We want a robot that cleans yacht hulls while the boat is afloat. Owners and small marinas pay a diver or a crane several times a season, and most would rather do it themselves from the pontoon. The operator stays on deck and steers by what the machine sees. Most hulls are glassfibre with soft antifouling, so it mustn't scratch. It has to stay on under a flat bottom and round bilges down to 1 m radius, turn on the spot beside keels and rudders, and travel at 0.25 m/s or better. Marinas also want the scrapings caught, not left drifting.

It works in fresh and salt water down to 10 m, with everything electrical sealed to IP68, on a 20 m cable. Our deck box gives 48 V. Plan on 200 W in steady work and 320 W for short peaks. One person must be able to carry it, so keep it under 13 kg dry, and inside a locker 500 x 500 mm and 360 mm high. In the water it should hang within about 100 g of neutral, fresh or salt. People will haul it up by the cable (allow 400 N) and lift it out by hand still full of water (allow 300 N). A dealer should be able to swap a dead motor without sending the whole thing back.

We expect to sell 200 a year at around €3,500, so parts and assembly should land near €1,400, with tooling spread over a few years. We do assembly, light machining, potting and pressure testing ourselves. Around us are the usual marine suppliers: foundries, composite and plastics firms, machine shops, sheet metal, welding, rubber, printing bureaus, sailmakers and electronics houses.

# The design

**What has to hold it to the hull**

Glassfibre rules out magnets, so water must do the holding. A jet alone is weak. I plan on 27 m³/h (0.0075 m³/s) through an 84 mm bore, which leaves at 1.35 m/s and pushes with 1025 × 0.0075 × 1.35 = 10 N. Getting 60 N from the same bore takes 2.4 times the flow and about 14 times the power, far beyond 200 W.

So the pump draws its water from under the body. The floor is about 284 × 192 mm, and 1.1 kPa of suction over it gives 60 N. Rigid side lips stop 8 mm off the hull, and 1 mm EPDM aprons reach down to 1 mm, except where the brush passes out at the sides. On a 1 m bilge the hull falls away 142²/2000 = 10 mm at the side lips, and I expect the suction to drop to about 30 N.

**Flooded body, small dry units**

A sealed body would be simple to wire, but the dome alone would trap some 10 litres of air where 2.6 litres of foam will do. That means 5 kg or more of ballast, which breaks the 13 kg limit. The body therefore floods. Only three motor units, the board capsule, the camera and the lamps are sealed.

Two polyurethane foam floats sit under the crown. Twenty polyethylene foam discs fill the rollers, and the four thin ones come out for sea water.

**Crawling and turning**

Full-width rollers can't turn on the spot, so each axle carries two half rollers. Motors on all four would add two gearmotors (0.77 kg) and two more sets of shaft seals. Instead, one motor a side drives the rear half roller, and a toothed polyurethane track takes the drive to the front one. The rollers are 112 mm across on axles 314 mm apart, which fits the locker. Natural rubber fins and PVA sponge touch the paint.

The gearmotor gives 1 N·m at 136 rpm. A belt from 18 to 50 teeth turns the roller at 49 rpm, or 0.29 m/s, with 2.5 N·m after losses. That is 2.5/0.056 = 45 N a side, 90 N in all. With 70 N of hold and an assumed friction of 0.5, the robot slips at 35 N, so grip is the limit and not the motor.

The belt pulls 1 N·m/14.3 mm = 70 N. A gearhead shaft and its seals shouldn't carry that, so the pulley runs on a hard anodised 12 mm journal on the motor head. An Oldham disc passes torque only.

**A brush that works against travel**

The nylon brush lies midway between the axles, split in two so that each half follows its own side. A gear pair of 22 and 18 teeth reverses it and turns it at 166 rpm. Its tips run at 0.6 m/s, twice track speed. They sweep 35 mm about an axle 33 mm above the hull, so they bend by 2 mm, which is meant to be gentle on soft paint.

Belts need setting, and a tensioner on each is more to corrode. The whole traction unit slides 3 mm instead. Its slots lie square to the brush belt, so setting the drive belt leaves the brush belt at its fixed centres.

**Pump and filter**

The pump stands upright in the middle, directly under the outlet. The three-bladed impeller is 81 mm across, which leaves 1.5 mm to the duct wall. Against an estimated 5.75 kPa the water takes 0.0075 × 5750 = 43 W. At about half efficiency, plus seal drag, that asks 0.34 N·m of a motor rated 0.35 N·m at 2,800 rpm.

Outlet bars 30 mm apart would let a finger through to the blades. So they stand 6 mm apart, and the blades turn 14 mm below their tops, where ISO 13857 asks 10 mm for an adult's finger. The bars are only 1.5 mm wide and leave about 0.0040 m² open. The water passes them at 0.0075/0.0040 = 1.9 m/s, which costs about 0.45 kPa more than the wide openings would.

Water enters through a mesh bag in the floor, so debris is caught before the impeller. Rubber flaps shut when the pump stops. Two turn locks release the bag downward.

**Hauling and lifting**

The cable is anchored 60 mm behind the pump axis on a 5 mm 6061-T6 plate. At its screws, 400 N × 35.5 mm over a net 47 × 5 mm section gives 73 MPa. The load goes on through the pump head and can to a 5 mm aluminium bridge, at an estimated 114 MPa, and into four deck screws, of which the rear pair take about 130 N each.

The handle pulls on a formed wall only 2.5 mm thick, so a 4 mm doubler is bonded behind it. Pads of the same sheet are bonded on top of the shell at its rear corner screws.

**Processes at 200 a year**

- **Shell:** an injection mould for so large and deep a part is hard to pay back. It is vacuum formed in ASA over one tool, tilted so that the forward-leaning noses draw.
- **Chassis, side covers, wheels, motor cans, capsule:** these are moulded. They need bosses, teeth or sealing faces that forming can't give, and most are used two to six times per robot. Draft is mostly 0.6 to 1°.
- **Impeller, duct, guard, handle, geared pulleys, filter holder:** sintered PA12. Latches and grooves need no slides, and there is no tool.
- **Aprons, discs, plates, bridge:** cut flat from sheet. Only the roller supports and the bag bracket are bent.
- **Axles and pins:** turned 316 bar. The motor heads are turned aluminium, and one pattern serves both sides.

**Bought parts, power and leads**

Motors, belts, lip seals, glands, sockets, camera and lamps are catalogue items, though the motors' long shafts are made to order. The robot draws 4.0 A, or 192 W, in steady work. The 1.5 mm² pair has 0.47 Ω over 20 m and loses 1.9 V. With all three drives at peak it draws 6.5 A, or 312 W.

Each motor has its own plug at the capsule. Leads are tied to the bridge, clear of belts and impeller. The board's 6 W goes through putty and an aluminium block to the sea-cooled lid. There are no hoses.

**Assembly and service**

Supports, aprons and pins go on the chassis first, then the traction units from the sides, and the rollers and brush from below. Belts, tracks and side covers follow. With the covers on, the drive belts are set from inside the open tub. The bridge drops in with pump and capsule, then the shell, and the guard turns on last. One screw and one stub a side free the brush, which is then slipped out of its belts. A traction unit comes out sideways, but only once the shell, bridge, side cover, track, belts and rear road wheel are off.

**Check against the brief**

- **Size:** met for the body, at 430 mm wide over the brush screws, about 427 mm long and 320 mm high to the top of the cable's boot, against 500 x 500 x 360 mm. Whether the sleeved cable above it bends over in the last 40 mm of the locker is to be tested; if not, the boot must end lower.
- **Mass:** met on paper. It is rated at 9.5 kg, but my tally of pieces and leads is nearer 10.9 kg, against 13 kg. Weigh the first one.
- **Neutral within 100 g:** to be tested. I estimate 20 to 40 g light with the right discs. At 10 m the 2.0 litres of polyethylene discs lose 100 g of lift if they shrink by 5%, so their squeeze must be worked out. It will float about 12° nose up until the pump draws it in.
- **Speed:** met, 0.29 m/s at the motor's rated speed against 0.25 m/s.
- **Turning on the spot:** to be tested. Tracks, rollers and brush are all split by side, but the rollers must slide sideways over the hull as the robot turns.
- **Steering by sight:** to be tested. A camera and two lamps look forward from the nose; murky water may hide too much.
- **Power:** to be tested. Rated load works out at 192 W, and all three drives at peak at 312 W, only 8 W under the limit.
- **Staying on to 1 m radius:** to be tested. There is no suspension, and hold keeps falling on tighter curves.
- **10 m and IP68:** to be tested. The shaft seals are rated 3 bar against 1 bar.
- **Salt water:** not shown. The zinc anode guards bridge and pump, but no metal joins it to the motor heads or capsule lid, which need anodes of their own.
- **400 N haul:** to be tested through the whole path.
- **300 N lift:** to be tested. The shell under its rear corner screws is the weak place. Its 2.5 mm alone would see an estimated 30 MPa against a yield of about 42, and a margin of 1.4 is too thin for a load that can drop on someone. With the 4 mm pads on top it is 6.5 mm thick there, and the stress falls to about 30 × (2.5/6.5)² = 4 MPa. Past the pads' edges the shell is on its own again, and the test must show that it holds there too. Forming thins the sheet in places, so first work out the stress there at the least wall.
- **Paint and scrapings:** to be tested. Only rubber, sponge, polyurethane and nylon are meant to touch the hull, and the bag is 180 micron. Finer paint dust passes it, and may call for a closer mesh.
- **Motor swap:** met, by plugs and screws, though a traction motor is a long job.
- **€1,400:** not costed. The formed shell, printed parts, stock belts and shared motor head serve it. The moulds work against it. Parts, assembly and each robot's share of the tooling must be priced.

Three weak spots remain. The outlet guard's narrow slots take some of the flow and leave the pump motor only 0.01 N·m under its rating, so the hold and the motor's current must be measured with the guard on. The slots are sized for adults, and a small child's finger may still reach the blades; the controller stops the pump when it runs in air, but under water that hazard stays, so the instructions must keep children away from it. That stays open until the slots narrow to 4 mm, at a further cost in flow, or the blades sit deeper. The handle has 30 mm of finger room, which is tight for gloves, so its legs must grow.

design.py (build123d, millimetres) builds the pieces and their assembly, and ends with product, the parts list, where each made piece names the folder of its shop programs. Its other words: bodies: what moves as one, the first standing still; joins: how the copies of a body hold; joints: a tree, each at 0 in the pose drawn; after: joints that move first; holds_by: the pair that keeps a setting, or hand, or load; lifted: off the floor for this move; stops: copies that meet at the end of a range; couples: gears, screws, belts and cables; rolls: how it runs on the floor; order: each copy with the way it comes from, and how far; show: about six seconds of the product at work; comes_out: pulls right out; along: threaded on before the wire is fixed; in_place: wound, tied or threaded where it sits; limbs: a latch, tab or flap that bends as part of its piece; yearly: how many are made in a year; spec: the ratings, loads, sizes and flows of such a product; turn: leaves its place by turning; drives: what moves each axis; harnesses: wires and cables with their ends, holds and runs, cut to length. Part 1 of 4:

FILE: design.py
"""The hull is the floor and the axles lie along x. Sizes count +y forward; HEADING turns the whole robot."""
import functools
import math

from build123d import *


UP = (Align.CENTER, Align.CENTER, Align.MIN)
DOWN = (Align.CENTER, Align.CENTER, Align.MAX)
CUT = Mode.SUBTRACT
SIDES = (-1, 1)  # left, right
DRAFT = 1
LEAST_DRAFT = 0.6
PITCH = {3: 0.5, 4: 0.7, 5: 0.8, 12: 1.5, 16: 1.5}  # ISO 261 coarse; EN 60423 for the glands
CLEAR = {3: 3.4, 4: 4.5, 5: 5.5}  # ISO 273 medium
PILOT = {2.9: 2.3, 3.5: 2.8, 4.2: 3.3, 4.8: 3.8}  # for thread-forming screws
GLAND, LARGE_GLAND = 12, 16
FENDER_D, FENDER_T = 20, 1.5  # washers that spread a screw's load over a plastic wall

# Axes
AXLE_Y, AXLE_Z, AXLE_D = 157, 56, 10
ROAD_Y, ROAD_Z = 59, 33
POST_Y, POST_Z = 96, 118.5
MOTOR_Y, MOTOR_Z = -47, 77.4  # centres of a 400-5M belt to the rear roller, and of a 170-5M belt from its idler to the brush

# Shell
SHELL_T = 2.5
RIM_X, RIM_REAR, RIM_FRONT, RIM_CORNER, RIM_EDGE = 193, -188, 190, 16, 6
RIM_LEAN, RIM_REAR_LEAN, RIM_FRONT_LEAN = 3, 17, 1
SKIRT_Z, LEDGE_Z, ARCH_Z = 108, 148, 126
CROWN_Y, CROWN_Z, CROWN_R = -20, 300, 450
DOME_X, DOME_REAR, DOME_FRONT, DOME_SHOULDER, EDGE_R = 163, -167, 126, 34, 12
SIDE_LEAN, REAR_LEAN, FRONT_LEAN = 6, 26, 3
FRONT_SWEEP = 14  # the dome's front runs back from the bulges to the pod
NOSE_Y, NOSE_LEAN = 171, -11
BULGE_IN, BULGE_OUT, BULGE_Y, BULGE_Z = 108, 180, 5, 249
BULGE_REAR_R, BULGE_FRONT_R, BULGE_EDGE = 165, 650, 20
POD_X, POD_LEAN, POD_Y, POD_Z, POD_SLOPE, POD_EDGE = 84, 19, 90, 284, 8, 42
POD_BLEND, BULGE_BLEND, LEDGE_BLEND = 6, 6, 4
COLLAR_Z, COLLAR_R, OUTLET_HOLE = 301, 52, 98
TETHER_Y, TETHER_NOTCH = -60, 18
CORNER_SCREWS = [(s * 180, y) for s in SIDES for y in (-175, 177)]
SKIRT_SCREW_Z = 136
VENT_Y, VENT_Z, VENT_D = 55, 161, 4
HANDLE_Z, HANDLE_SPAN, HANDLE_W, HANDLE_DEPTH, HANDLE_RISE = 170, 180, 28, 16, 38
HANDLE_T, HANDLE_LEG, HANDLE_PILOT = 3, 26, 20
DOUBLER_L, DOUBLER_W, DOUBLER_T, DOUBLER_BELOW, DOUBLER_CORNER = 260, 80, 4, 15, 14
CORNER_PAD_T = DOUBLER_T
CORNER_PAD = [(-40, -8), (7, -8), (7, 17), (-12, 17), (-12, 4), (-40, 4)]  # from the right rear corner screw, on the flat of the ledge round the dome
CAMERA_Z, CAMERA_R, CAMERA_DEPTH, CAMERA_HOLE = 226, 20, 17, 36
RING_D, RING_T, RING_BORE, RING_SCREW_R = 60, 8, 30, 24.5
LAMP_X, LAMP_Z, LAMP_D = 143, 190, 20
FLOAT_X, FLOAT_Z, FLOAT_W, FLOAT_L, FLOAT_TILT = 95, 194, 78, 200, 3.5

# Side cover
COVER_X, COVER_T, COVER_DEPTH = 209, 3, 12
COVER_LOW, COVER_HIGH, COVER_END_Y, COVER_END_R, COVER_ARCH_R = 24, 127, 163, 40, 150
RIB_W, RIB_H = 4.5, 3.5
RIBS = [(42, 184), (72, 190), (88, 178), (104, 150)]  # height, half length
AXLE_RIB_W, AXLE_RIB_CORE, AXLE_BOSS_D, AXLE_RECESS = 8, 3, 19, 11  # the broad rib runs into a round boss at each axle screw
COVER_VENT, COVER_VENT_D = (-68, 97), 3
SOCKET_H, SOCKET_D = 6, 15
FUNNEL_D, FUNNEL_MOUTH, FUNNEL_SEAT = 19, 15, 14  # axle spacer
COVER_IN = COVER_X - COVER_T
SOCKET_X, COVER_BACK = COVER_IN - SOCKET_H, COVER_X - COVER_DEPTH
PINS = [(y, z) for r, z in ((ROAD_Y, ROAD_Z), (POST_Y, POST_Z)) for y in (-r, r)]

# Half roller, by distance from the middle plane
ROLLER_R, FLOAT_R, ROLLER_WALL = AXLE_Z, 44, 2.5
SEPARATOR_X, HUB_X, CORE_X, MAT_X, DISC_X, SPONGE_X = 2, 3, 7.5, 22, 33, 96
PULLEY_X, GUIDE_X, SPROCKET_X, FLANGE_X = 155, 165.5, 168, 190.5
DISC_T, THIN_DISC_T, DISCS, DISC_BORE, DISC_SLIT = 25, 20, 4, 45, 1
FLUTES, FLUTE_R, FLUTE_DEPTH = 24, 3, 2.5  # in the discs' rims, where the sponge ring keys in
KEY_SQUARE = 38.5  # its corners stand out of the core's tube as four keys for the discs
WASHER_D, WASHER_T = 102, 2
CORE_R, CORE_SCREW_R, HUB_R = 24, 14.8, 9.5
BUSH_D, BUSH_L, BUSH_BORE, BUSH_FLANGE, BUSH_LIP = 14, 10, 10.2, 18, 1.5
BUSH_PRESS = 0.09
FLANGE_R, FLANGE_T, GUIDE_R, SPROCKET_BORE_R = 50.5, 3, 52, 42
FIN_ROWS, FINS, FIN_T, FIN_GAP, FIN_R = 24, 6, 2, 2, 55.5
MAT_BORE, MAT_T, SPONGE_BORE = 85.6, 2.8, 85  # as made; stretched on, fins and sponge both press 0.6 into the hull
TRACK_W, TRACK_R, TRACK_T, TRACK_TOOTH = 22, 48, 4, 3.5
SPROCKET_TEETH, TRACK_TEETH = 20, 60  # both 15.7 apart at the middle of the fitted band
TRACK_STRETCH = 2  # moulded this much short at each end, for about 37 N of preload
ROAD_R = ROAD_Z - (AXLE_Z - TRACK_R + TRACK_TOOTH)
END_PLAY = 0.5
SUPPORT_T, SUPPORT_FOOT, SUPPORT_FROM, SUPPORT_R = 2, 24, -29, 14
SUPPORT_HOLES = [(15, -22), (15, -6)]

# Transmission, HTD 5M belts 9 mm wide
BELT_PITCH, BELT_W, BELT_BACK = 5, 9, 1.5
ROLLER_TEETH, MOTOR_TEETH, IDLER_TEETH, BRUSH_TEETH = 50, 18, 15, 15
GEAR_MODULE, MOTOR_GEAR, IDLER_GEAR, GEAR_W, BACKLASH = 1.5, 22, 18, 9, 0.35
GEAR_CENTRES = GEAR_MODULE * (MOTOR_GEAR + IDLER_GEAR) / 2
IDLER_Y, IDLER_Z = MOTOR_Y + GEAR_CENTRES, MOTOR_Z
PULLEY_GROOVE_R, PULLEY_GROOVE_IN = 1.65, 0.5
CHEEK_R, CHEEK_T, GEAR_NECK = 13.5, 1.5, 1
PULLEY_W = GUIDE_X - PULLEY_X
PULLEY_L = PULLEY_W + GEAR_NECK + GEAR_W
GEAR_END = PULLEY_X + PULLEY_L
PULLEY_BORE, JOURNAL_PLAY, HUB_WALL, HUB_PLAY = 12, 0.12, 3, 0.3
SHAFT_D, SHAFT_FLAT, SHAFT_INSIDE = 8, 3, 20
DRIVE_PIN_D, DRIVE_PIN_L, DRIVE_PIN_Z = 3, 20, 2.4
DRIVE_DISC_D, DRIVE_DISC_T, DRIVE_FLOAT = 26, 12, 0.4
DOG_W, DOG_L, DOG_H = 5, 6, 4
IDLER_SLEEVE_BORE, IDLER_SEAT, IDLER_COLLAR_T = 4.2, 6, 1.8
UNIT_SLIDE, UNIT_SLOPE = 3, 21  # the slots that set the drive belt lie square to the brush belt, which keeps its centres
SHOE_FLAT, SHOE_RAMP, SHOE_DROP, SHOE_T, SHOE_GAP, SHOE_BACK = 64, 18, 3.5, 2.5, 0.5, 7  # track guide
BRUSH_X, BRUSH_END, BRUSH_CORE_D, BRUSH_RELIEF = 1.75, SPROCKET_X - END_PLAY, 28, 122
TUFT_ROWS, TUFTS, TUFT_D, TUFT_STEP, TUFT_DEPTH = 6, 12, 4, 11, 5
BRISTLE_BEND = 2  # the hull bends the bristles back by this much: about 9 N of pressure and 3 N of drag
STUB_SPIGOT_D, STUB_SPIGOT_L, STUB_BORE, STUB_COLLAR_D, STUB_COLLAR_T = 7, 2, 5.2, 12, 1

# Chassis
WALL_X, WALL_T, FLOOR_Z = 142, 3, 16
TUB_Y, FLARE_Z, FLARE_Y = 97, 76, 125
SUCTION_GAP, SUCTION_LIP = 8, 2.5  # the rigid lips that back the side aprons
# Rubber aprons round the floor keep the suction under it: 60 N on a flat hull, 43 N along a bilge of 2 m radius and 30 N at 1 m, beside the jet's 10 N
APRON_GAP, APRON_T, APRON_PLAY, APRON_BAR_W, APRON_BAR_T = 1, 1, 0.5, 11, 2
APRON_SCREW_Z, APRON_PAD_W, APRON_PILOT = FLOOR_Z + APRON_BAR_W / 2, 5.2, 7
END_APRON_SCREWS, SIDE_APRON_SCREWS = (-126, -42, 42, 126), (46, 84)
CRADLE_R = BRUSH_CORE_D / 2 + 1.5
DECK_Z, LIP_Z, SLIDE_Z = LEDGE_Z - SHELL_T, 130, 126
TUNNEL_R = 36
BRIDGE_SCREWS = [(s * 156, y) for s in SIDES for y in (-100, 18)]
INLET_Y, INLET_L, INLET_W, INLET_CORNER, INLET_LEAD = 65.5, 226, 46, 7, 1.5
DRAIN_Y, DRAIN_D, DRAIN_STEP = -66, 8, 11
NOSE_DRAIN_X, NOSE_DRAIN_Y = -49, 146
WEEP_Y, WEEP_D = 20, 4
HOLDER_T, HOLDER_LAP, COLLAR_H, SLOT_X, SLOT_Y, SLOT_L, SLOT_W, SLOT_RIB = 2.5, 4, 9, 59, 3.5, 21, 24, 2
FLAP_L, FLAP_W, FLAP_T, BAR_W, BAR_T, BAR_Y, BAR_STEP = 94, 34, 1.5, 7, 3, -13, 52
FLAP_ROOT = BAR_Y + BAR_W / 2 + 1
BAG_T, BAG_H, BAG_TOP_L, BAG_TOP_W = 0.6, 122, 210, 24
COLLAR_GAP, COLLAR_T, HEM_DEPTH, HEM_H, BAG_CORD = 1.2, 1.6, 2.2, 3.6, 2.5
BRACKET_T, BRACKET_W, BRACKET_L, BRACKET_BAR, BRACKET_FOOT, BRACKET_HOLE_Y = 1.5, 16, 200, 8, 22, 13
QUARTER, QUARTER_PITCH, QUARTER_CLEAR = 6.35, 1.27, 6.8  # 1/4-20 UNC
LOCK_X, LOCK_R, LOCK_L, LOCK_W, LOCK_T, LOCK_TURN = 125, 7, 17, 11, 2.8, 105
LOCK_SLEEVE_D, LOCK_SLEEVE_L = 6, 10
LOCK_SQUEEZED = LOCK_SLEEVE_L - LOCK_T - HOLDER_T - WALL_T  # of a rubber washer 2 thick
STOP_R, STOP_D, CATCH_T, CATCH_ROOT, CATCH_TIP, CATCH_BARB, CATCH_SWING = 13, 3, 2.3, 8, -3.5, 0.5, 3.5

# Traction unit
CAN_X, CAN_BORE, CAN_T, CAN_END, CAN_BOSS, CAN_FLANGE_T = 31, 42, 2.8, 4, 4, 3
UNIT_FLANGE_D, UNIT_HOLE = 69, 48.2
NUT_PLATE_T, NUT_PLATE_LUG = 4, 13
CLAMP_SCREWS = [(-32, 27), (0, 42), (32, 27)]  # forward and up from the motor: a straight driver passes over both cans
KEEPER, KEEPER_D, KEEPER_L, KEEPER_THREAD = (-40, 5), 7, 4, 7  # DIN 923 M5x4
HEAD_L, HEAD_FLANGE_T = 15.5, 2.5
CAN_MOUTH_X = WALL_X + NUT_PLATE_T + CAN_FLANGE_T
HEAD_X = CAN_MOUTH_X + HEAD_FLANGE_T
JOURNAL_L, IDLER_SLEEVE_L = GEAR_END - HEAD_X - 2 * END_PLAY, GEAR_END - HEAD_X + HUB_PLAY
GEARMOTOR_D, GEARMOTOR_L, GEARMOTOR_SCREW_R, GEARMOTOR_PILOT = 36, 92, 14, 22
CAN_GLAND = (9, 8)
SEAL_D, SEAL_W = 16, 5  # seat of a lip seal 8 x 16 x 5
REGISTER, SHAFT_HOLE = 2, SHAFT_D + 1
CORD, GROOVE_W, GROOVE_H = 2, 2.8, 1.55  # ISO 3601 groove for a 2 mm cord

# Pump unit
BRIDGE_T, BRIDGE_X, BRIDGE_REAR, BRIDGE_FRONT = 5, 164, -118, 30
WINDOW_X, WINDOW_FRONT, WINDOW_L, WINDOW_W = 96, -6, 102, 60
ANODE_AT, ANODE_D, ANODE_T = (-58, 12), 30, 8
BRIDGE_Z = DECK_Z + BRIDGE_T
LAMP_TIE_X, CAMERA_TIE_X, TIE_Y, TIE_SLOT = 130, 114, 12, 4
PUMP_D, PUMP_BORE, PUMP_L, PUMP_END, PUMP_FOOT_R = 68, 62, 101, 11, 24
PUMP_HEAD_L, PUMP_HEAD_LIP, PUMP_PIN_Z = 18, 3, 5
MOUTH_D, MOUTH_L = 63.2, 7.6  # the O-ring passes the screw holes without touching them
PUMP_PIN_ANGLES = (22, 158, 270)  # uneven, so that the head goes on one way
PUMP_Z = BRIDGE_Z + PUMP_L + PUMP_HEAD_LIP
PUMP_MOTOR_D, PUMP_MOTOR_L, PUMP_MOTOR_SCREW_R, PUMP_MOTOR_PILOT = 57, 72, 19, 25
DUCT_R, DUCT_T, DUCT_LOW, DUCT_HIGH = 42, 2.5, 278, COLLAR_Z + 0.8
DUCT_FOOT_R, DUCT_FOOT_T, DUCT_LEGS = 25.5, 4, (0, 90, 180)
LATCH_Z, LATCH_H, LATCH_AT, LATCH_ARC, LATCH_TURN = 295, 3, 90, 8, 16
DETENT_AT, DETENT_R, DETENT_H, GUARD_PLAY = 140, 4, 1.1, 0.3
GUARD_R, GUARD_T, GUARD_BAR, GUARD_GAP, GUARD_TIE_Y = 50, 5, 1.5, 6, 20  # behind slots of 6 the blades must lie 10 deep (ISO 13857); they lie 14
IMPELLER_Z, IMPELLER_L, IMPELLER_R, IMPELLER_HUB_R, IMPELLER_SEAT = PUMP_Z + 8, 35, 40.5, 10, 18
BLADES, BLADE_H, BLADE_SWEEP, BLADE_ARC, BLADE_BLUNT = 3, 13, 84, 20, 7
ANCHOR_T, ANCHOR_EYE_R, ANCHOR_SLOT = 5, 16, 10
ANCHOR_Z = PUMP_Z + ANCHOR_T
TERMINATION_THREAD, TERMINATION_NUT = 11, 5
ANCHOR_SCREWS = [(s * 7.5, -24.5) for s in SIDES]

# Board capsule
BOX_Y, BOX_L, BOX_W, BOX_H, BOX_T, BOX_CORNER = -85, 200, 70, 36, 3.5, 4
BOX_FLANGE, BOX_FLANGE_T, LID_T, LID_HOLE = 13, 4, 3, 4.2
BOX_GLAND_Z, BOX_GLAND_STEP = 17, 21
BOX_THREADS = (GLAND, GLAND, GLAND, GLAND, LARGE_GLAND, GLAND)  # right traction, camera, left lamp; left traction, pump, right lamp
LID_SCREWS = [(x, s * (BOX_W / 2 + 9)) for s in SIDES for x in (-93, -62, -31, 31, 62, 93)]
BOX_FEET = [(s * 80, t * 10.5) for s in SIDES for t in SIDES]
BOARD_L, BOARD_W, BOARD_T, BOARD_Z = 132, 66, 1.6, 12
BOARD_HOLES = [(-48, -29), (48, -29), (-48, 29), (44, 29)]  # one is offset, so that it goes in one way
BOX_SOCKETS, PANEL_PLAY = (0, 3, 4), 0.2  # keyed sockets stand in plain holes, and are aimed before their nuts are tightened
BULKHEAD, BULKHEAD_FLAT = (-52, -18), 7
BULKHEAD_AIM = math.degrees(math.atan2(TETHER_Y - BOX_Y - BULKHEAD[1], -BULKHEAD[0]))
PLUG_THREAD, PLUG_SEAT, PLUG_EXIT_Z, PLUG_REACH = 14, 10, 16, 16
HEAT_AT, HEAT_L, HEAT_W, PUTTY_T = (-1.5, -11.5), 25, 35, 4.4
HEAT_H = BOX_H - BOARD_Z - BOARD_T - PUTTY_T
HEAT_SCREWS = [(s * 7, 0) for s in SIDES]  # in line along the lid, which bows across its width at depth
PEG, PIN_STEP = 4.32, 3  # Micro-Fit 3.0 header
TETHER_SOCKET, PUMP_SOCKET = (-32, TETHER_Y - BOX_Y + PIN_STEP), (BOARD_L / 2 - 9, PIN_STEP / 2)  # pin 1


def sin(angle):
    return math.sin(math.radians(angle))


def cos(angle):
    return math.cos(math.radians(angle))


def tan(angle):
    return math.tan(math.radians(angle))


def polar(r, angle):
    return r * cos(angle), r * sin(angle)


def bolt_circle(r, count, first=0):
    return [polar(r, first + k * 360 / count) for k in range(count)]


IDLER_AT = (GEAR_CENTRES, 0)
GUIDE_SCREWS = [polar(GEAR_CENTRES, 90 + s * 22) for s in SIDES]
FLANGE_SCREWS = [(-x, -y) for x, y in (IDLER_AT, *GUIDE_SCREWS)]  # opposite the others, so that one head, turned half round, serves both sides
UNIT_HOLES = [IDLER_AT, *GUIDE_SCREWS, *FLANGE_SCREWS]
GEARMOTOR_SCREWS = bolt_circle(GEARMOTOR_SCREW_R, 4, 45)
PUMP_MOTOR_SCREWS = bolt_circle(PUMP_MOTOR_SCREW_R, 4, 45)
PUMP_FEET = bolt_circle(PUMP_FOOT_R, 3, 30)
DUCT_FEET = [polar(DUCT_FOOT_R, a) for a in DUCT_LEGS]
RING_SCREWS = bolt_circle(RING_SCREW_R, 3, 30)
CORE_SCREWS = bolt_circle(CORE_SCREW_R, 2)
CORE_DRAINS = bolt_circle(CORE_SCREW_R, 2, 90)


# Places

def facing(point, way, lean, inset=0):
    """The plane of a wall through point that looks toward way and leans back by lean."""
    normal = Vector(*way) * cos(lean) + Vector(0, 0, sin(lean))
    return Plane(Vector(point) - normal * inset, x_dir=(-way[1], way[0], 0), z_dir=normal)


def beside(side, x, y=0, z=0):
    """A place on the left or right side: its z points outward and its y up."""
    return Plane((side * x, y, z), x_dir=(0, side, 0), z_dir=(side, 0, 0)).location


def on_nose(x, z):
    return facing((x, NOSE_Y - (z - LEDGE_Z) * tan(NOSE_LEAN), z), (0, 1), NOSE_LEAN).location


def on_skirt(side):
    return facing((side * (RIM_X + (LEDGE_Z - SKIRT_SCREW_Z) * tan(RIM_LEAN)), 0, SKIRT_SCREW_Z), (side, 0), RIM_LEAN).location


def wall_inside(z):
    return WALL_X - WALL_T - (SLIDE_Z - z) * tan(LEAST_DRAFT)


def in_wall(side, y, z):
    """The seat of a nut or washer on the inner face of the chassis wall."""
    return beside(side, wall_inside(z - 2), y, z) * FLIP


FLIP = Rot(0, 180, 0)
# On the tub's outer faces, at the height of the aprons' screws. A side apron runs along its x, forward or aft
END_APRONS = [facing((0, s * (TUB_Y - (FLARE_Z - APRON_SCREW_Z) * tan(DRAFT)), APRON_SCREW_Z), (0, s), -DRAFT).location for s in SIDES]
SIDE_APRONS = [(beside(s, WALL_X, 0, APRON_SCREW_Z), way) for s in SIDES for way in SIDES]
APRON_SCREWS = [*[at * Pos(x, 0) for at in END_APRONS for x in END_APRON_SCREWS], *[at * Pos(way * x, 0) for at, way in SIDE_APRONS for x in SIDE_APRON_SCREWS]]
HANDLE_AT = facing((0, DOME_REAR + (HANDLE_Z - LEDGE_Z) * tan(REAR_LEAN), HANDLE_Z), (0, -1), REAR_LEAN).location
HANDLE_LEGS = [(s * HANDLE_SPAN / 2, 0) for s in SIDES]
INLET_AT = Pos(0, INLET_Y, FLOOR_Z)
# One drains the body when it is hauled up level, the other when it hangs nose down by its handle
DRAINS = [Pos(0, DRAIN_Y, FLOOR_Z) * FLIP, Pos(NOSE_DRAIN_X, NOSE_DRAIN_Y, DECK_Z - WALL_T) * FLIP]
CAMERA_AT = on_nose(0, CAMERA_Z)
LAMPS_AT = [on_nose(s * LAMP_X, LAMP_Z) for s in SIDES]
BOX_GLANDS = [facing((s * (BOX_L / 2 + BOX_T - (BOX_H - BOX_GLAND_Z) * tan(DRAFT)), k * BOX_GLAND_STEP, BOX_GLAND_Z), (s, 0), -DRAFT).location
              for s in SIDES for k in (1, 0, -1)]
ROWS_AT = [Rot(0, 0, row * 360 / TUFT_ROWS) * beside(1, BRUSH_CORE_D / 2, 0, 5 + row % 2 * TUFT_STEP / 2) for row in range(TUFT_ROWS)]
TUFTS_AT = [at * Pos(0, k * TUFT_STEP) for at in ROWS_AT for k in range(TUFTS)]


def pump_pins(d, z):
    return [Rot(0, 0, a) * beside(1, d / 2, 0, z) for a in PUMP_PIN_ANGLES]


# Sketches and features that several pieces share

def outline(points, plane=Plane.XZ):
    """A closed outline; on XZ, the half section of a round piece as (radius, height)."""
    with BuildSketch(plane) as sketch:
        with BuildLine():
            Polyline(*points, close=True)
        make_face()
    return sketch.sketch


def rounded(length, width, corner, z, grow=0):
    with BuildSketch(Plane.XY.offset(z)) as sketch:
        RectangleRounded(length + 2 * grow, width + 2 * grow, corner + grow)
    return sketch.sketch


def boss(d, height, draft=LEAST_DRAFT):
    """A drafted boss or core pin that stands on z = 0; with a negative height it hangs."""
    with BuildPart() as part:
        revolve(outline([(0, 0), (d / 2, 0), (d / 2 - abs(height) * tan(draft), height), (0, height)]), Axis.Z)
    return part.part


def drilled_depth(d, depth):
    return depth + 2 * PITCH[d]


def tapped(d, depth):
    """A blind tapped hole below z = 0, with its tap drill."""
    r, floor = (d - PITCH[d]) / 2, -drilled_depth(d, depth)
    with BuildPart() as part:
        revolve(outline([(0, 0), (d / 2, 0), (d / 2, -depth), (r, -depth), (r, floor), (0, floor - r / tan(59))]), Axis.Z)
    return part.part


def sector(r0, r1, z0, z1, start, arc):
    with BuildPart() as part:
        revolve(outline([(r0, z0), (r1, z0), (r1, z1), (r0, z1)], Plane.XZ.rotated((0, 0, start))), Axis.Z, arc)
    return part.part


def pulley_r(teeth):
    return teeth * BELT_PITCH / (2 * math.pi) - 0.57  # HTD 5M pitch line


def pulley_teeth(teeth, z, shrink=0):
    with BuildSketch(Plane.XY.offset(z)) as sketch:
        Circle(pulley_r(teeth) - shrink)
        with PolarLocations(pulley_r(teeth) - PULLEY_GROOVE_IN, teeth):
            SlotCenterPoint((1, 0), (0, 0), 2 * (PULLEY_GROOVE_R + shrink), mode=CUT)
    return sketch.sketch


def gear_root(teeth):
    return GEAR_MODULE * (teeth / 2 - 1.25)


def gear_teeth(teeth, z):
    pitch = GEAR_MODULE * teeth / 2
    base, root, tip = pitch * cos(20), gear_root(teeth), pitch + GEAR_MODULE

    def involute(r):
        angle = math.acos(base / r)
        return math.degrees(math.tan(angle) - angle)

    half = 90 / teeth - math.degrees(BACKLASH / 4 / pitch) + involute(pitch)
    with BuildSketch() as tooth:
        with BuildLine():
            a, b = [ThreePointArc(*[polar(r, s * (half - involute(r))) for r in (base, pitch, tip)]) for s in SIDES]
            Line(a @ 1, b @ 1)
            Polyline(a @ 0, polar(root - 1, -half), polar(root - 1, half), b @ 0)
        make_face()
    with BuildSketch(Plane.XY.offset(z)) as sketch:
        Circle(root)
        with PolarLocations(0, teeth):
            add(tooth.sketch)
    return sketch.sketch


def flatted(z, play=0):
    """The section of a motor shaft with its flat."""
    with BuildSketch(Plane.XY.offset(z)) as sketch:
        Circle(SHAFT_D / 2 + play)
        with Locations((SHAFT_FLAT + play + SHAFT_D / 2, 0)):
            Rectangle(SHAFT_D, SHAFT_D, mode=CUT)
    return sketch.sketch


# Shell. Each body takes t, the depth under the outer skin.

def rim_body(t, foot, top=None):
    with BuildPart() as part:
        with Locations((0, 0, foot)):
            Box(3 * RIM_X, 3 * RIM_X, (top or LEDGE_Z - t) - foot, align=UP)
        for x, y, way, lean in ((RIM_X, 0, (1, 0), RIM_LEAN), (-RIM_X, 0, (-1, 0), RIM_LEAN),
                                (0, RIM_FRONT, (0, 1), RIM_FRONT_LEAN), (0, RIM_REAR, (0, -1), RIM_REAR_LEAN)):
            split(bisect_by=facing((x, y, LEDGE_Z), way, lean, t), keep=Keep.BOTTOM)
        fillet([e for e in part.edges() if abs((e % 0).Z) > 0.8], RIM_CORNER - t)
        fillet(part.faces().sort_by(Axis.Z)[-1].edges(), max(RIM_EDGE - t, 1))
    return part.part


def dome_body(t):
    with BuildPart() as part:
        with Locations((0, CROWN_Y, CROWN_Z - CROWN_R)):
            Sphere(CROWN_R - t, rotation=(0, 90, 0))
        split(bisect_by=Plane.XY.offset(LIP_Z))
        for x, y, way, lean in ((DOME_X, 0, (1, 0), SIDE_LEAN), (-DOME_X, 0, (-1, 0), SIDE_LEAN),
                                (BULGE_IN, DOME_FRONT, polar(1, 90 + FRONT_SWEEP), FRONT_LEAN), (0, DOME_REAR, (0, -1), REAR_LEAN)):
            split(bisect_by=facing((x, y, LEDGE_Z), way, lean, t), keep=Keep.BOTTOM)
        fillet([e for e in part.edges() if abs(e.center().X) > BULGE_IN and e.center().Z > BULGE_Z], DOME_SHOULDER - t)
        ends = part.faces().filter_by(GeomType.PLANE).sort_by(Axis.Y)
        fillet([e for e in ends[0].edges() + ends[-1].edges() if e.center().Z > LEDGE_Z], EDGE_R - t)
        split(bisect_by=Plane.YZ)
        mirror(about=Plane.YZ)
    return part.part


def bulge_body(t):
    with BuildPart() as part:
        with BuildSketch(Plane.YZ):
            with BuildLine():
                rear = CenterArc((BULGE_Y, BULGE_Z - BULGE_REAR_R), BULGE_REAR_R - t, 90, 85)
                front = CenterArc((BULGE_Y, BULGE_Z - BULGE_FRONT_R), BULGE_FRONT_R - t, 90, -19)
                Polyline(front @ 1, ((front @ 1).X, (rear @ 1).Y), rear @ 1)
            make_face()
        extrude(amount=RIM_X)
        split(bisect_by=Plane.XY.offset(LIP_Z - 2))
        for x, y, way, lean in ((BULGE_OUT, 0, (1, 0), SIDE_LEAN), (BULGE_IN, 0, (-1, 0), FRONT_LEAN + 1), (0, NOSE_Y, (0, 1), NOSE_LEAN)):
            split(bisect_by=facing((x, y, LEDGE_Z), way, lean, t), keep=Keep.BOTTOM)
        fillet([e for e in part.edges() if e.geom_type != GeomType.LINE], BULGE_EDGE - t)
        fillet([e for e in part.faces().sort_by(Axis.Y)[-1].edges() if e.center().Z > LEDGE_Z], EDGE_R - t)
    return part.part


def pod_body(t):
    with BuildPart() as part:
        with Locations((0, DOME_FRONT, LIP_Z + 2)):
            Box(200, 200, 200, align=UP)
        for point, way, lean in (((POD_X, 0, LEDGE_Z), (1, 0), POD_LEAN), ((-POD_X, 0, LEDGE_Z), (-1, 0), POD_LEAN),
                                 ((0, NOSE_Y, LEDGE_Z), (0, 1), NOSE_LEAN), ((0, POD_Y, POD_Z), (0, 1), 90 - POD_SLOPE)):
            split(bisect_by=facing(point, way, lean, t), keep=Keep.BOTTOM)
        fillet([e for e in part.edges() if abs(e.center().X) > 1 and e.center().Z > BULGE_Z], POD_EDGE - t)
        fillet([e for e in part.faces().sort_by(Axis.Y)[-1].edges() if e.center().Z > LEDGE_Z], EDGE_R - t)
    return part.part


def creases(solid):
    """The sharp edges above the skirt, where two bodies of the shell meet."""
    faces = {}
    for face in solid.faces():
        for edge in face.edges():
            faces.setdefault(edge, []).append(face)
    return [e for e, f in faces.items() if len(f) == 2 and (e @ 0.5).Z > SKIRT_SCREW_Z and f[0].normal_at(e @ 0.5).dot(f[1].normal_at(e @ 0.5)) < 0.99]


@functools.cache
def shell_body(t, foot):
    bulge = bulge_body(t)
    with BuildPart() as part:
        add(dome_body(t))
        for body, blend in ((pod_body(t), POD_BLEND), ([bulge, bulge.mirror(Plane.YZ)], BULGE_BLEND), (rim_body(t, foot), LEDGE_BLEND)):
            add(body)
            fillet(creases(part.part), blend + t)
        r, z = COLLAR_R - t * tan(22.5), COLLAR_Z - t
        with BuildPart() as collar:  # seat of the outlet guard
            revolve(outline([(0, z), (r, z), (r + 20, z - 20), (0, z - 20)]), Axis.Z)
            fillet(collar.edges().sort_by(Axis.Z)[-1], LEDGE_BLEND - t)
    return part.part


def cover_arch_y():
    """Where the top edge of a side cover starts to fall."""
    drop = COVER_ARCH_R - (COVER_HIGH - COVER_LOW - COVER_END_R)
    return COVER_END_Y - math.sqrt((COVER_ARCH_R - COVER_END_R) ** 2 - drop ** 2)


def cover_outline(plane, inset=0):
    start = cover_arch_y()
    turn = math.degrees(math.asin((COVER_END_Y - start) / (COVER_ARCH_R - COVER_END_R)))
    with BuildSketch(plane) as sketch:
        with BuildLine():
            for s in SIDES:
                CenterArc((s * start, COVER_HIGH - COVER_ARCH_R), COVER_ARCH_R - inset, 90, -s * turn)
                CenterArc((s * COVER_END_Y, COVER_LOW + COVER_END_R), COVER_END_R - inset, -90, s * (180 - turn))
            Line((-start, COVER_HIGH - inset), (start, COVER_HIGH - inset))
            Line((-COVER_END_Y, COVER_LOW + inset), (COVER_END_Y, COVER_LOW + inset))
        make_face()
    return sketch.sketch


SHELL_HOLES = [*[(Pos(x, y, LEDGE_Z), 5) for x, y in CORNER_SCREWS], *[(on_skirt(s), 5) for s in SIDES],
               *[(HANDLE_AT * Pos(p), CLEAR[5]) for p in HANDLE_LEGS], *[(CAMERA_AT * Pos(p), CLEAR[4]) for p in RING_SCREWS],
               *[(at, LAMP_D + 0.5) for at in LAMPS_AT],
               (facing((BULGE_OUT - (VENT_Z - LEDGE_Z) * tan(SIDE_LEAN), VENT_Y, VENT_Z), (1, 0), SIDE_LEAN).location, VENT_D)]


def make_shell():
    """Drawn at its mean wall; the crown forms thicker, and the guard's seat is faced to height"""
    with BuildPart() as part:
        add(shell_body(0, SKIRT_Z))
        add(shell_body(SHELL_T, SKIRT_Z - 1), mode=CUT)
        extrude(cover_outline(Plane((0, 0, ARCH_Z - COVER_HIGH), (0, 1, 0), (1, 0, 0))), COVER_X, both=True, mode=CUT)
        with BuildSketch(Plane.XY.offset(COLLAR_Z)):
            Circle(OUTLET_HOLE / 2)
            SlotCenterPoint((0, TETHER_Y / 2), (0, TETHER_Y), TETHER_NOTCH)
        extrude(amount=10, both=True, mode=CUT)
        for at, d in [*SHELL_HOLES, (CAMERA_AT, CAMERA_HOLE)]:
            with Locations(at):
                Cylinder(d / 2, 4 * SHELL_T, mode=CUT)
    return part.part


def make_crown_float():
    """Two of them make the robot neutral: in fresh water with all discs in the rollers, in sea water without the four thin ones"""
    with BuildPart() as part:
        extrude(rounded(FLOAT_W, FLOAT_L, 14, 0), CROWN_Z - FLOAT_Z, taper=1.5)
        with Locations((-FLOAT_X, 0, CROWN_Z - CROWN_R - FLOAT_Z)):
            Sphere(CROWN_R - SHELL_T, rotation=(0, 90, 0), mode=Mode.INTERSECT)
        fillet(part.faces().filter_by(GeomType.SPHERE)[0].edges(), 6)
    return part.part


def make_handle():
    """The middle of the closed, hollow bar is z = 0, and the legs reach down to the shell."""
    hollow = HANDLE_SPAN - 2 * HANDLE_W
    with BuildPart() as part:
        for span, t, mode in ((HANDLE_SPAN, 0, Mode.ADD), (hollow, HANDLE_T, CUT)):
            with BuildPart(mode=mode) as bar:
                with BuildSketch():
                    SlotCenterToCenter(span, HANDLE_W - 2 * t)
                extrude(amount=HANDLE_DEPTH / 2 - t, both=True)
                fillet(bar.faces().filter_by(Plane.XY).edges(), HANDLE_DEPTH / 2 - t - 0.5)
        with Locations([(x, 0, -HANDLE_RISE) for x, _ in HANDLE_LEGS]):
            Cylinder(HANDLE_LEG / 2, HANDLE_RISE, align=UP)
            Cylinder(PILOT[4.8] / 2, HANDLE_PILOT, align=UP, mode=CUT)
        with GridLocations(hollow, 1, 2, 1):
            Cylinder(4, HANDLE_DEPTH, align=DOWN, mode=CUT)  # powder and water leave here
    return part.part


def make_handle_doubler():
    """Bonded inside the shell's rear face, it spreads the prising of the handle's legs to the ledge and the corners"""
    with BuildPart() as part:
        with BuildSketch():
            with Locations((0, DOUBLER_W / 2 - DOUBLER_BELOW)):
                RectangleRounded(DOUBLER_L, DOUBLER_W, DOUBLER_CORNER)
        extrude(amount=DOUBLER_T)
        with Locations(HANDLE_LEGS):
            Hole(CLEAR[5] / 2)
    return part.part


def make_corner_pad():
    """Bonded on top of the shell, it stiffens the ledge at a rear corner screw. The left one is turned over."""
    with BuildPart() as part:
        with BuildSketch() as pad:
            Polygon(*CORNER_PAD, align=None)
            fillet(pad.vertices().sort_by_distance(CORNER_PAD[1])[0], 10)
            fillet(pad.vertices().sort_by_distance(CORNER_PAD[4])[0], 6)
            Circle(2.5, mode=CUT)
        extrude(amount=CORNER_PAD_T / 2, both=True)
    return part.part


def axle_rib_core():
    with BuildPart() as part:
        with BuildSketch(Plane((0, AXLE_Z, -COVER_T))):
            SlotOverall(2 * AXLE_Y - FUNNEL_D - 1, AXLE_RIB_CORE)
        extrude(amount=RIB_H, taper=10)
    return part.part


def make_side_cover():
    """The outer face is z = 0, and y is the height above the hull."""
    axles = [(s * AXLE_Y, AXLE_Z) for s in SIDES]
    with BuildPart() as part:
        back = Plane.XY.offset(-COVER_DEPTH)
        extrude(cover_outline(back), COVER_DEPTH, dir=(0, 0, 1), taper=DRAFT)
        fillet(part.faces().sort_by(Axis.Z)[-1].edges(), COVER_T)
        extrude(cover_outline(back, COVER_T - 0.5), COVER_DEPTH - COVER_T, dir=(0, 0, 1), taper=DRAFT, mode=CUT)
        with BuildSketch():
            for z, half in RIBS:
                with Locations((0, z)):
                    SlotOverall(2 * half, RIB_W)
            with Locations((0, AXLE_Z)):
                SlotOverall(2 * AXLE_Y, AXLE_RIB_W)
        extrude(amount=RIB_H, taper=15)
        fillet(part.edges().group_by(Axis.Z)[-1], 1.3)
        with Locations(axles):
            add(boss(AXLE_BOSS_D, RIB_H + 0.5, 15))
        fillet(part.edges().group_by(Axis.Z)[-1], 1)
        with Locations(axles):
            add(boss(AXLE_RECESS, RIB_H + 1, -3 * DRAFT), mode=CUT)
        add(axle_rib_core(), mode=CUT)
        for y, z in [*PINS, (0, ROAD_Z)]:
            height = COVER_IN - (COVER_BACK if z == ROAD_Z else SOCKET_X)
            with Locations((y, z, -COVER_T)):
                add(boss(SOCKET_D, -height))
                add(boss(AXLE_D + 0.4, -height, -DRAFT), mode=CUT)
        with Locations([(y, z, -COVER_T) for y, z in axles]):
            add(boss(FUNNEL_D, -SOCKET_H))  # seats of the axle spacers
            add(boss(FUNNEL_SEAT + 0.15, -SOCKET_H, -LEAST_DRAFT), mode=CUT)
        with BuildSketch():
            with Locations(*PINS, *axles):
                Circle(CLEAR[5] / 2)
            with Locations((0, ROAD_Z)):
                Circle(BUSH_BORE / 2)  # seat of the brush stub
            with Locations(COVER_VENT):
                Circle(COVER_VENT_D / 2)
        extrude(amount=-COVER_DEPTH, mode=CUT)
    return part.part


def detents(z, play=0):
    """Three low round ribs on the duct"""
    with BuildSketch(Plane.XY.offset(z)) as sketch:
        with PolarLocations(DUCT_R + DUCT_T + DETENT_H - DETENT_R, 3, DETENT_AT):
            Circle(DETENT_R + play)
        Circle(DUCT_R + DUCT_T - 1, mode=CUT)
    return sketch.sketch


def make_outlet_guard():
    """Its ring lies on z = 0, the top of the duct. The swirl of the jet turns it against its stops."""
    r0, latch = DUCT_R + DUCT_T + GUARD_PLAY, LATCH_Z - DUCT_HIGH
    r1, hem = r0 + DUCT_T, latch - 5
    with BuildPart() as part:
        revolve(outline([(DUCT_R, 0), (r0, 0), (r0, hem + 0.5), (r0 + 0.5, hem), (r1, hem), (r1, 0),
                         (GUARD_R, 0), (GUARD_R, GUARD_T), (DUCT_R, GUARD_T)]), Axis.Z)
        fillet(part.faces().sort_by(Axis.Z)[-1].edges(), 2)
        with BuildSketch():
            with GridLocations(1, GUARD_TIE_Y, 1, 3):
                Rectangle(2 * GUARD_R, GUARD_BAR)
            with GridLocations(GUARD_BAR + GUARD_GAP, 1, 11, 1):
                Rectangle(GUARD_BAR, 2 * GUARD_R)
            Circle(DUCT_R + DUCT_T, mode=Mode.INTERSECT)
        extrude(amount=GUARD_T - 0.5)
        Cylinder(7.5, GUARD_T + 2, align=UP)
        Hole(2.5)
        with PolarLocations(0, 3):  # turn latches
            for low, high, start, arc in ((hem - 1, latch + LATCH_H + 0.5, LATCH_AT - LATCH_TURN - 1, LATCH_ARC + 2),  # way in
                                          (latch - GUARD_PLAY, latch + LATCH_H + 0.5, LATCH_AT - LATCH_TURN, LATCH_TURN + LATCH_ARC + 0.3),  # seat
                                          (hem - 1, -0.5, DETENT_AT - 10, 1.5), (-1.5, -0.5, DETENT_AT - 10, 32)):  # slits that free the detent's tongue
                add(sector(r0 - 1, r1 + 1, low, high, start, arc), mode=CUT)
            add(sector(r0 - 1, r0 + DETENT_H, hem - 1, -1.5, DETENT_AT - LATCH_TURN - 5, LATCH_TURN - 2), mode=CUT)
        extrude(detents(hem, GUARD_PLAY), -1 - hem, mode=CUT)
    return part.part


# Chassis

def arch(r, plane=Plane.XY):
    """A round arch over the brush axle, open toward the hull."""
    with BuildSketch(plane) as sketch:
        with BuildLine():
            top = CenterArc((0, ROAD_Z), r, 2 * DRAFT, 180 - 4 * DRAFT)
            Polyline(top @ 0, top @ 0 - (top % 0) * ROAD_Z, top @ 1 + (top % 1) * ROAD_Z, top @ 1)
        make_face()
    return sketch.sketch


def tub_outline(t, top):
    """The tub from the side, t inside its outer face, with the tunnel of the central brush."""
    flare = (FLARE_Y - TUB_Y) / (DECK_Z - WALL_T - FLARE_Z)
    knee = FLARE_Z + t * (math.hypot(1, flare) - 1) / flare
    half = [(TUB_Y - t - (knee - FLOOR_Z - t) * tan(DRAFT), FLOOR_Z + t), (TUB_Y - t, knee), (TUB_Y - t + (top - knee) * flare, top)]
    with BuildSketch(Plane.YZ) as sketch:
        Polygon(*half, *[(-y, z) for y, z in reversed(half)], align=None)
        add(arch(TUNNEL_R + t), mode=CUT)
        fillet([v for v in sketch.vertices().group_by(Axis.Y)[0] if t or abs(v.X) < TUB_Y / 2], WALL_T + 1 - t)
    return sketch.sketch


def tub_room(t=WALL_T):
    with BuildPart() as part:
        extrude(tub_outline(t, LEDGE_Z), WALL_X, both=True)
        for s in SIDES:
            split(bisect_by=facing((s * (WALL_X - t), 0, SLIDE_Z), (s, 0), -LEAST_DRAFT), keep=Keep.BOTTOM)
    return part.part


def suction_lip():
    """One runs along each side of the floor and shuts that end of the tunnel, but for a cradle that the brush passes through."""
    half = TUB_Y - (FLARE_Z - SUCTION_GAP) * tan(DRAFT)
    with BuildPart() as part:
        extrude(outline([(-half, SUCTION_GAP), (half, SUCTION_GAP), (TUB_Y, FLARE_Z), (-TUB_Y, FLARE_Z)], Plane.YZ), WALL_X, both=True)
        extrude(rounded(2 * WALL_X, 2 * FLARE_Y, 5, SUCTION_GAP, -SUCTION_LIP), FLARE_Z, taper=DRAFT, mode=CUT)
        extrude(arch(CRADLE_R, Plane.YZ), WALL_X, both=True, mode=CUT)
    return part.part


def inlet_outline(z, grow=0):
    return rounded(INLET_L, INLET_W, INLET_CORNER, z, grow)


def wall_holes():
    with BuildSketch(Plane.YZ) as sketch:
        with Locations(PINS):
            Circle(CLEAR[5] / 2)
        with Locations((MOTOR_Y, MOTOR_Z)):
            for places, d in (([(0, 0)], UNIT_HOLE), (CLAMP_SCREWS, CLEAR[5]), ([KEEPER], KEEPER_D + 0.4)):
                with Locations(places):
                    SlotCenterToCenter(UNIT_SLIDE, d, rotation=UNIT_SLOPE)
    return sketch.sketch


def apron_pad():
    """It stands on the floor behind an apron's screw; its top slopes, so that the bag slips past."""
    with BuildPart() as part:
        with BuildSketch(Plane((0, FLOOR_Z + 1 - APRON_SCREW_Z, -APRON_PILOT), (1, 0, 0), (0, 1, 0))):
            Rectangle(APRON_PAD_W, APRON_PILOT - 1, align=(Align.CENTER, Align.MAX))
        extrude(amount=2 * APRON_PILOT, taper=DRAFT)
        split(bisect_by=Plane((0, APRON_PAD_W / 2, -APRON_PILOT), z_dir=(0, 1, -1)), keep=Keep.BOTTOM)
    return part.part


SKIRT_GAP, SKIRT_PILOT, GATE_ROOM = 0.2, 20, 0.5


def make_chassis(drilled=True):
    under = DECK_Z - WALL_T
    with BuildPart() as tub:
        extrude(tub_outline(0, under + 1), WALL_X + 1, both=True)
        half = [(WALL_X, 0), (WALL_X, SLIDE_Z), (WALL_X + (LEDGE_Z - SLIDE_Z) * tan(DRAFT), LEDGE_Z)]
        extrude(outline([*half, *[(-x, z) for x, z in reversed(half)]]), RIM_X, both=True, mode=Mode.INTERSECT)
    with BuildPart() as part:
        add(rim_body(SHELL_T + SKIRT_GAP, LIP_Z, DECK_Z))
        add(rim_body(SHELL_T + SKIRT_GAP + WALL_T, LIP_Z - 1, under), mode=CUT)
        split(bisect_by=facing((0, RIM_FRONT, LEDGE_Z), (0, 1), RIM_FRONT_LEAN, SHELL_T + SKIRT_GAP + GATE_ROOM), keep=Keep.BOTTOM)
        add(tub.part)
        add(suction_lip())
        add(tub_room(), mode=CUT)
        with BuildSketch(Plane.XY.offset(under + 1).rotated((180, 0, 0))):
            with GridLocations(2 * (RIM_X - 10), 1, 2, 1):
                Rectangle(11, 6.5)  # lugs for the skirt screws
        extrude(amount=under - LIP_Z, taper=LEAST_DRAFT)
        with Locations([(x, y, under) for x, y in CORNER_SCREWS + BRIDGE_SCREWS]):
            add(boss(9.5, LIP_Z - under))
        with Locations([(x, y, DECK_Z) for x, y in CORNER_SCREWS + BRIDGE_SCREWS]):
            add(boss(PILOT[4.2], LIP_Z - DECK_Z), mode=CUT)
        with Locations([(s * x, s * (AXLE_Y + y), DECK_Z) for s in SIDES for x, y in SUPPORT_HOLES]):
            Hole(CLEAR[4] / 2, WALL_T)
        extrude(INLET_AT * inlet_outline(0), WALL_T, mode=CUT)
        loft([INLET_AT * inlet_outline(WALL_T - INLET_LEAD), INLET_AT * inlet_outline(WALL_T, INLET_LEAD)], mode=CUT)  # eases a full bag out
        with Locations(APRON_SCREWS):
            add(apron_pad())
        with Locations([INLET_AT * Pos(s * LOCK_X, 0, WALL_T) for s in SIDES]):
            Hole(LOCK_SLEEVE_D / 2 + 0.15, WALL_T)
            with Locations((0, WEEP_Y)):
                Hole(WEEP_D / 2, WALL_T)  # the front trough runs dry through these
        for at, columns in zip(DRAINS, (8, 6)):
            with Locations(at):
                with Locations((0, SLOT_Y)), GridLocations(DRAIN_STEP, DRAIN_STEP, columns, 2):
                    Hole(DRAIN_D / 2, WALL_T)
                with Locations(BAR_SCREWS):
                    Hole(CLEAR[3] / 2, WALL_T)
        extrude(wall_holes(), WALL_X, both=True, mode=CUT)
        if drilled:
            with Locations([on_skirt(s) for s in SIDES]):
                Hole(PILOT[3.5] / 2, SKIRT_PILOT)
            with Locations(APRON_SCREWS):
                Hole(PILOT[2.9] / 2, APRON_PILOT)
    return part.part


APRON_H, END_APRON_X = FLOOR_Z + APRON_BAR_W - APRON_GAP, WALL_X - SUCTION_LIP - APRON_PLAY
END_STRIP = (-END_APRON_X, END_APRON_X, END_APRON_SCREWS)
SIDE_STRIP = (CRADLE_R + 1, TUB_Y - 1, SIDE_APRON_SCREWS, (ROAD_Y, ROAD_Z - APRON_SCREW_Z))


def apron_strip(height, thickness, start, end, screws, pin=None):
    """Its screws lie along x; a notch clears the washer of a road wheel's pin."""
    with BuildPart() as part:
        with BuildSketch():
            with Locations((start, APRON_BAR_W / 2)):
                RectangleRounded(end - start, height, 1, align=(Align.MIN, Align.MAX))
            with Locations([(x, 0) for x in screws]):
                Circle(CLEAR[3] / 2, mode=CUT)
            if pin:
                with Locations(pin):
                    Circle(FENDER_D / 2 + 1, mode=CUT)
        extrude(amount=thickness)
    return part.part


def make_end_apron():
    """65 Shore A. The suction draws it in between the side lips, 8 mm open on a flat hull; where the hull falls away it swings back, and shuts the leak."""
    return apron_strip(APRON_H, APRON_T, *END_STRIP)


def make_side_apron():
    return apron_strip(APRON_H, APRON_T, *SIDE_STRIP)


def make_end_apron_bar():
    return apron_strip(APRON_BAR_W, APRON_BAR_T, *END_STRIP)


def make_side_apron_bar():
    return apron_strip(APRON_BAR_W, APRON_BAR_T, *SIDE_STRIP)


def make_central_support():
    """The origin is on the axle. The foot lies under the deck."""
    top, t = DECK_Z - WALL_T - AXLE_Z, SUPPORT_T
    with BuildPart() as part:
        with BuildSketch(Plane.XZ) as angle:
            Polygon((-t / 2, -SUPPORT_R), (t / 2, -SUPPORT_R), (t / 2, top - t), (SUPPORT_FOOT, top - t), (SUPPORT_FOOT, top), (-t / 2, top), align=None)
            fillet(angle.vertices().sort_by_distance((t / 2, top - t))[0], t)
            fillet(angle.vertices().sort_by_distance((-t / 2, top))[0], 2 * t)
        extrude(amount=-SUPPORT_FROM, both=True)
        extrude(outline(support_web(top), Plane.YZ), SUPPORT_FOOT, both=True, mode=Mode.INTERSECT)
        with BuildSketch(Plane.YZ):
            SlotCenterPoint((0, -SUPPORT_R), (0, -0.2), AXLE_D + 0.4)
        extrude(amount=t, both=True, mode=CUT)
        with Locations([(x, y, top) for x, y in SUPPORT_HOLES]):
            Hole(CLEAR[4] / 2, t)
    return part.part


def support_web(top):
    r = SUPPORT_R
    return [(SUPPORT_FROM, top), (SUPPORT_FROM, ROLLER_R), (-r, 4 - r), (4 - r, -r), (r - 4, -r), (r, 4 - r), (r, top)]


END_THREAD, SHORT_THREAD, ROD_CHAMFER = 12, 9, 0.5
STUB_L, STUB_SEAT_L, STUB_PLAY, STUB_LEAD = COVER_X - SPROCKET_X, STUB_SPIGOT_L + 0.3, 0.1, 0.3


def rod(length):
    """Bright bar, tapped M5 at both ends."""
    with BuildPart() as part:
        Cylinder(AXLE_D / 2, length, align=UP)
        chamfer(part.edges().filter_by(GeomType.CIRCLE), ROD_CHAMFER)
        with Locations(Pos(0, 0, length), FLIP):
            add(tapped(5, END_THREAD), mode=CUT)
    return part.part


def make_roller_axle():
    return rod(2 * COVER_IN)

def make_brush_axle():
    with BuildPart() as part:
        add(rod(2 * SPROCKET_X))
        with Locations(Pos(0, 0, 2 * SPROCKET_X), FLIP):
            Hole(STUB_SPIGOT_D / 2, STUB_SEAT_L)
    return part.part


def make_cover_pin():
    return rod(COVER_IN - WALL_X - FENDER_T)


def make_cover_post():
    """The upper two carry no wheel."""
    return make_cover_pin()


def stub(d, length, hole, seat, collar_t):
    """A hollow journal on z = 0, with a spigot for that seat below it and a collar on top."""
    bore, spigot, r, collar = hole / 2, (seat - STUB_PLAY) / 2, d / 2, STUB_COLLAR_D / 2
    with BuildPart() as part:
        revolve(outline([(bore, -STUB_SPIGOT_L), (spigot - STUB_LEAD, -STUB_SPIGOT_L), (spigot, STUB_LEAD - STUB_SPIGOT_L), (spigot, 0), (r - STUB_LEAD, 0),
                         (r, STUB_LEAD), (r, length), (collar, length), (collar, length + collar_t), (bore, length + collar_t)]), Axis.Z)
    return part.part


BRUSH_STUB = (AXLE_D, STUB_L, STUB_BORE, STUB_SPIGOT_D, STUB_COLLAR_T)
IDLER_SLEEVE = (SHAFT_D, IDLER_SLEEVE_L, IDLER_SLEEVE_BORE, IDLER_SEAT, IDLER_COLLAR_T)


def make_idler_sleeve():
    """It stands in the motor head, and so keeps the idler in mesh while the traction unit slides."""
    return stub(*IDLER_SLEEVE)


def make_brush_stub():
    """It passes the side cover, carries the middle road wheel and centres the brush axle. With its screw out it is drawn outward, and the brush comes free."""
    return stub(*BRUSH_STUB)


def make_nut_plate():
    """The traction unit is screwed to it, and it slides on the wall's outer face. Its clamp screws come from inside the tub, so the belt is set with the covers on."""
    with BuildPart() as part:
        with BuildSketch():
            Circle(UNIT_FLANGE_D / 2)
            for x, y in [*CLAMP_SCREWS, KEEPER]:
                SlotCenterPoint((x / 2, y / 2), (x, y), NUT_PLATE_LUG)
            Circle(UNIT_HOLE / 2, mode=CUT)
        extrude(amount=NUT_PLATE_T)
        with Locations(UNIT_HOLES):
            Hole(2)
        with Locations(*CLAMP_SCREWS, KEEPER):
            Hole(2.5)
    return part.part


# Rollers and tracks

def core_r(x):
    return CORE_R - (PULLEY_X - x) * tan(LEAST_DRAFT)


def sprocket_teeth(z, shrink=0):
    with BuildSketch(Plane.XY.offset(z)) as sketch:
        Circle(TRACK_R - shrink)
        with PolarLocations(TRACK_R - TRACK_TOOTH - 0.1 - shrink, SPROCKET_TEETH):
            Polygon((0, -2.4 - shrink), (5, -4.3 - shrink), (5, 4.3 + shrink), (0, 2.4 + shrink), align=None, mode=CUT)
    return sketch.sketch


def make_roller_core():
    """Tube, belt pulley and track sprocket in one."""
    t, lean = ROLLER_WALL, tan(LEAST_DRAFT)
    rim, hub_end = pulley_r(ROLLER_TEETH) - 2 - t, HUB_X + BUSH_L
    with BuildPart() as part:
        revolve(outline([(0, HUB_X), (HUB_R - 0.1, HUB_X), (HUB_R, CORE_X), (core_r(CORE_X), CORE_X), (CORE_R, PULLEY_X), (CORE_R, GUIDE_X),
                         (GUIDE_R, GUIDE_X), (GUIDE_R, SPROCKET_X), (0, SPROCKET_X)]), Axis.Z)
        loft([rounded(w, w, 1, x) for x in (DISC_X + 1, PULLEY_X) for w in [KEY_SQUARE - 2 * (PULLEY_X - x) * lean]], ruled=True)
        loft([pulley_teeth(ROLLER_TEETH, PULLEY_X, PULLEY_W * lean), pulley_teeth(ROLLER_TEETH, GUIDE_X)], ruled=True)
        loft([sprocket_teeth(SPROCKET_X), sprocket_teeth(FLANGE_X, (FLANGE_X - SPROCKET_X) * lean)], ruled=True)
        revolve(outline([(0, hub_end), (HUB_R - 0.1, hub_end), (HUB_R, CORE_X + t), (core_r(CORE_X + t) - t, CORE_X + t), (CORE_R - t, PULLEY_X + t),
                         (rim - 0.2, PULLEY_X + t), (rim, SPROCKET_X), (SPROCKET_BORE_R - 0.3, SPROCKET_X), (SPROCKET_BORE_R, FLANGE_X),
                         (0, FLANGE_X)]), Axis.Z, mode=CUT)
        Hole(BUSH_D / 2)
        with Locations([(x, y, CORE_X) for x, y in CORE_SCREWS]):
            add(boss(6.5, 10))
            add(boss(PILOT[2.9], 10), mode=CUT)
        with Locations([(x, y, CORE_X) for x, y in CORE_DRAINS]):
            Hole(2.5, t)
    return part.part


def make_wheel_flange():
    """Its inner face is z = 0; the pilot is cemented into the sprocket."""
    pilot = SPROCKET_BORE_R - 0.05
    with BuildPart() as part:
        revolve(outline([(BUSH_D / 2, FLANGE_T), (FLANGE_R - 1, FLANGE_T), (FLANGE_R, FLANGE_T - 1), (FLANGE_R, 0), (pilot, 0), (pilot - 0.1, -7.5),
                         (pilot - 0.6, -8), (pilot - 2, -8), (pilot - 2.2, 0), (HUB_R + 0.1, 0), (HUB_R, FLANGE_T - BUSH_L),
                         (BUSH_D / 2, FLANGE_T - BUSH_L)]), Axis.Z)
        with PolarLocations(22, 4):
            Hole(2.5)  # drains
    return part.part


def make_separator():
    t, sleeve = ROLLER_WALL, core_r(DISC_X) + 0.5
    with BuildPart() as part:
        revolve(outline([(HUB_R + 0.15, CORE_X - t), (20, CORE_X - t), (23, SEPARATOR_X), (FLOAT_R - 2.4, SEPARATOR_X), (FLOAT_R - 0.4, SEPARATOR_X + 2),
                         (FLOAT_R, DISC_X), (FLOAT_R - t, DISC_X), (FLOAT_R - t - 0.4, SEPARATOR_X + t + 1), (FLOAT_R - t - 1.4, SEPARATOR_X + t),
                         (sleeve + 2, SEPARATOR_X + t), (sleeve + 1.7, DISC_X), (sleeve, DISC_X), (sleeve - 0.3, CORE_X), (HUB_R + 0.15, CORE_X)]), Axis.Z)
        with Locations(CORE_SCREWS + CORE_DRAINS):
            Hole(CLEAR[3] / 2)
    return part.part


def make_bush():
    """Water-lubricated; the flange stands on z = 0"""
    with BuildPart() as part:
        Cylinder(BUSH_FLANGE / 2, BUSH_LIP, align=UP)
        Cylinder((BUSH_D + BUSH_PRESS) / 2, BUSH_L, align=DOWN)
        chamfer(part.edges().sort_by(Axis.Z)[0], ROD_CHAMFER)
        Hole(BUSH_BORE / 2)
    return part.part


def ring(outside, bore, length):
    with BuildPart() as part:
        Cylinder(outside / 2, length, align=UP)
        Hole(bore / 2)
    return part.part


SPACER_D, SPACER_BORE = 15, 10.4
AXLE_SPACER_L = SOCKET_X - (FLANGE_X + FLANGE_T + BUSH_LIP) - END_PLAY
WHEEL_SPACER_L = SPROCKET_X - WALL_X - FENDER_T - END_PLAY


def make_axle_spacer():
    """It sits in the side cover. Its funnel catches the axle's end 3 mm off centre, and draws it out against the track as the cover goes on"""
    bore, seat, end = BUSH_BORE / 2, FUNNEL_SEAT / 2, AXLE_SPACER_L + SOCKET_H - END_PLAY
    with BuildPart() as part:
        revolve(outline([(FUNNEL_MOUTH / 2, 0), (FUNNEL_D / 2, 0), (FUNNEL_D / 2, AXLE_SPACER_L), (seat, AXLE_SPACER_L), (seat, end - ROD_CHAMFER),
                         (seat - ROD_CHAMFER, end), (bore, end), (bore, AXLE_SPACER_L)]), Axis.Z)
    return part.part


def make_wheel_spacer():
    return ring(SPACER_D, SPACER_BORE, WHEEL_SPACER_L)


def make_belt_washer():
    """The shoulder that keeps discs and sponge ring off the belt."""
    with BuildPart() as part:
        add(ring(WASHER_D, 2 * CORE_R + 0.4, WASHER_T))
        extrude(rounded(KEY_SQUARE, KEY_SQUARE, 1, 0, 0.2), WASHER_T, mode=CUT)
    return part.part


def make_float_disc(thickness=DISC_T):
    with BuildPart() as part:
        with BuildSketch():
            Circle(FLOAT_R)
            with PolarLocations(FLOAT_R + FLUTE_R - FLUTE_DEPTH, FLUTES, 180 / FLUTES):
                Circle(FLUTE_R, mode=CUT)
            Circle(DISC_BORE / 2, mode=CUT)
            RectangleRounded(KEY_SQUARE - 2, KEY_SQUARE - 2, 1, mode=CUT)
            Rectangle(FLOAT_R + 1, DISC_SLIT, align=(Align.MIN, Align.CENTER), mode=CUT)
        extrude(amount=thickness)
    return part.part
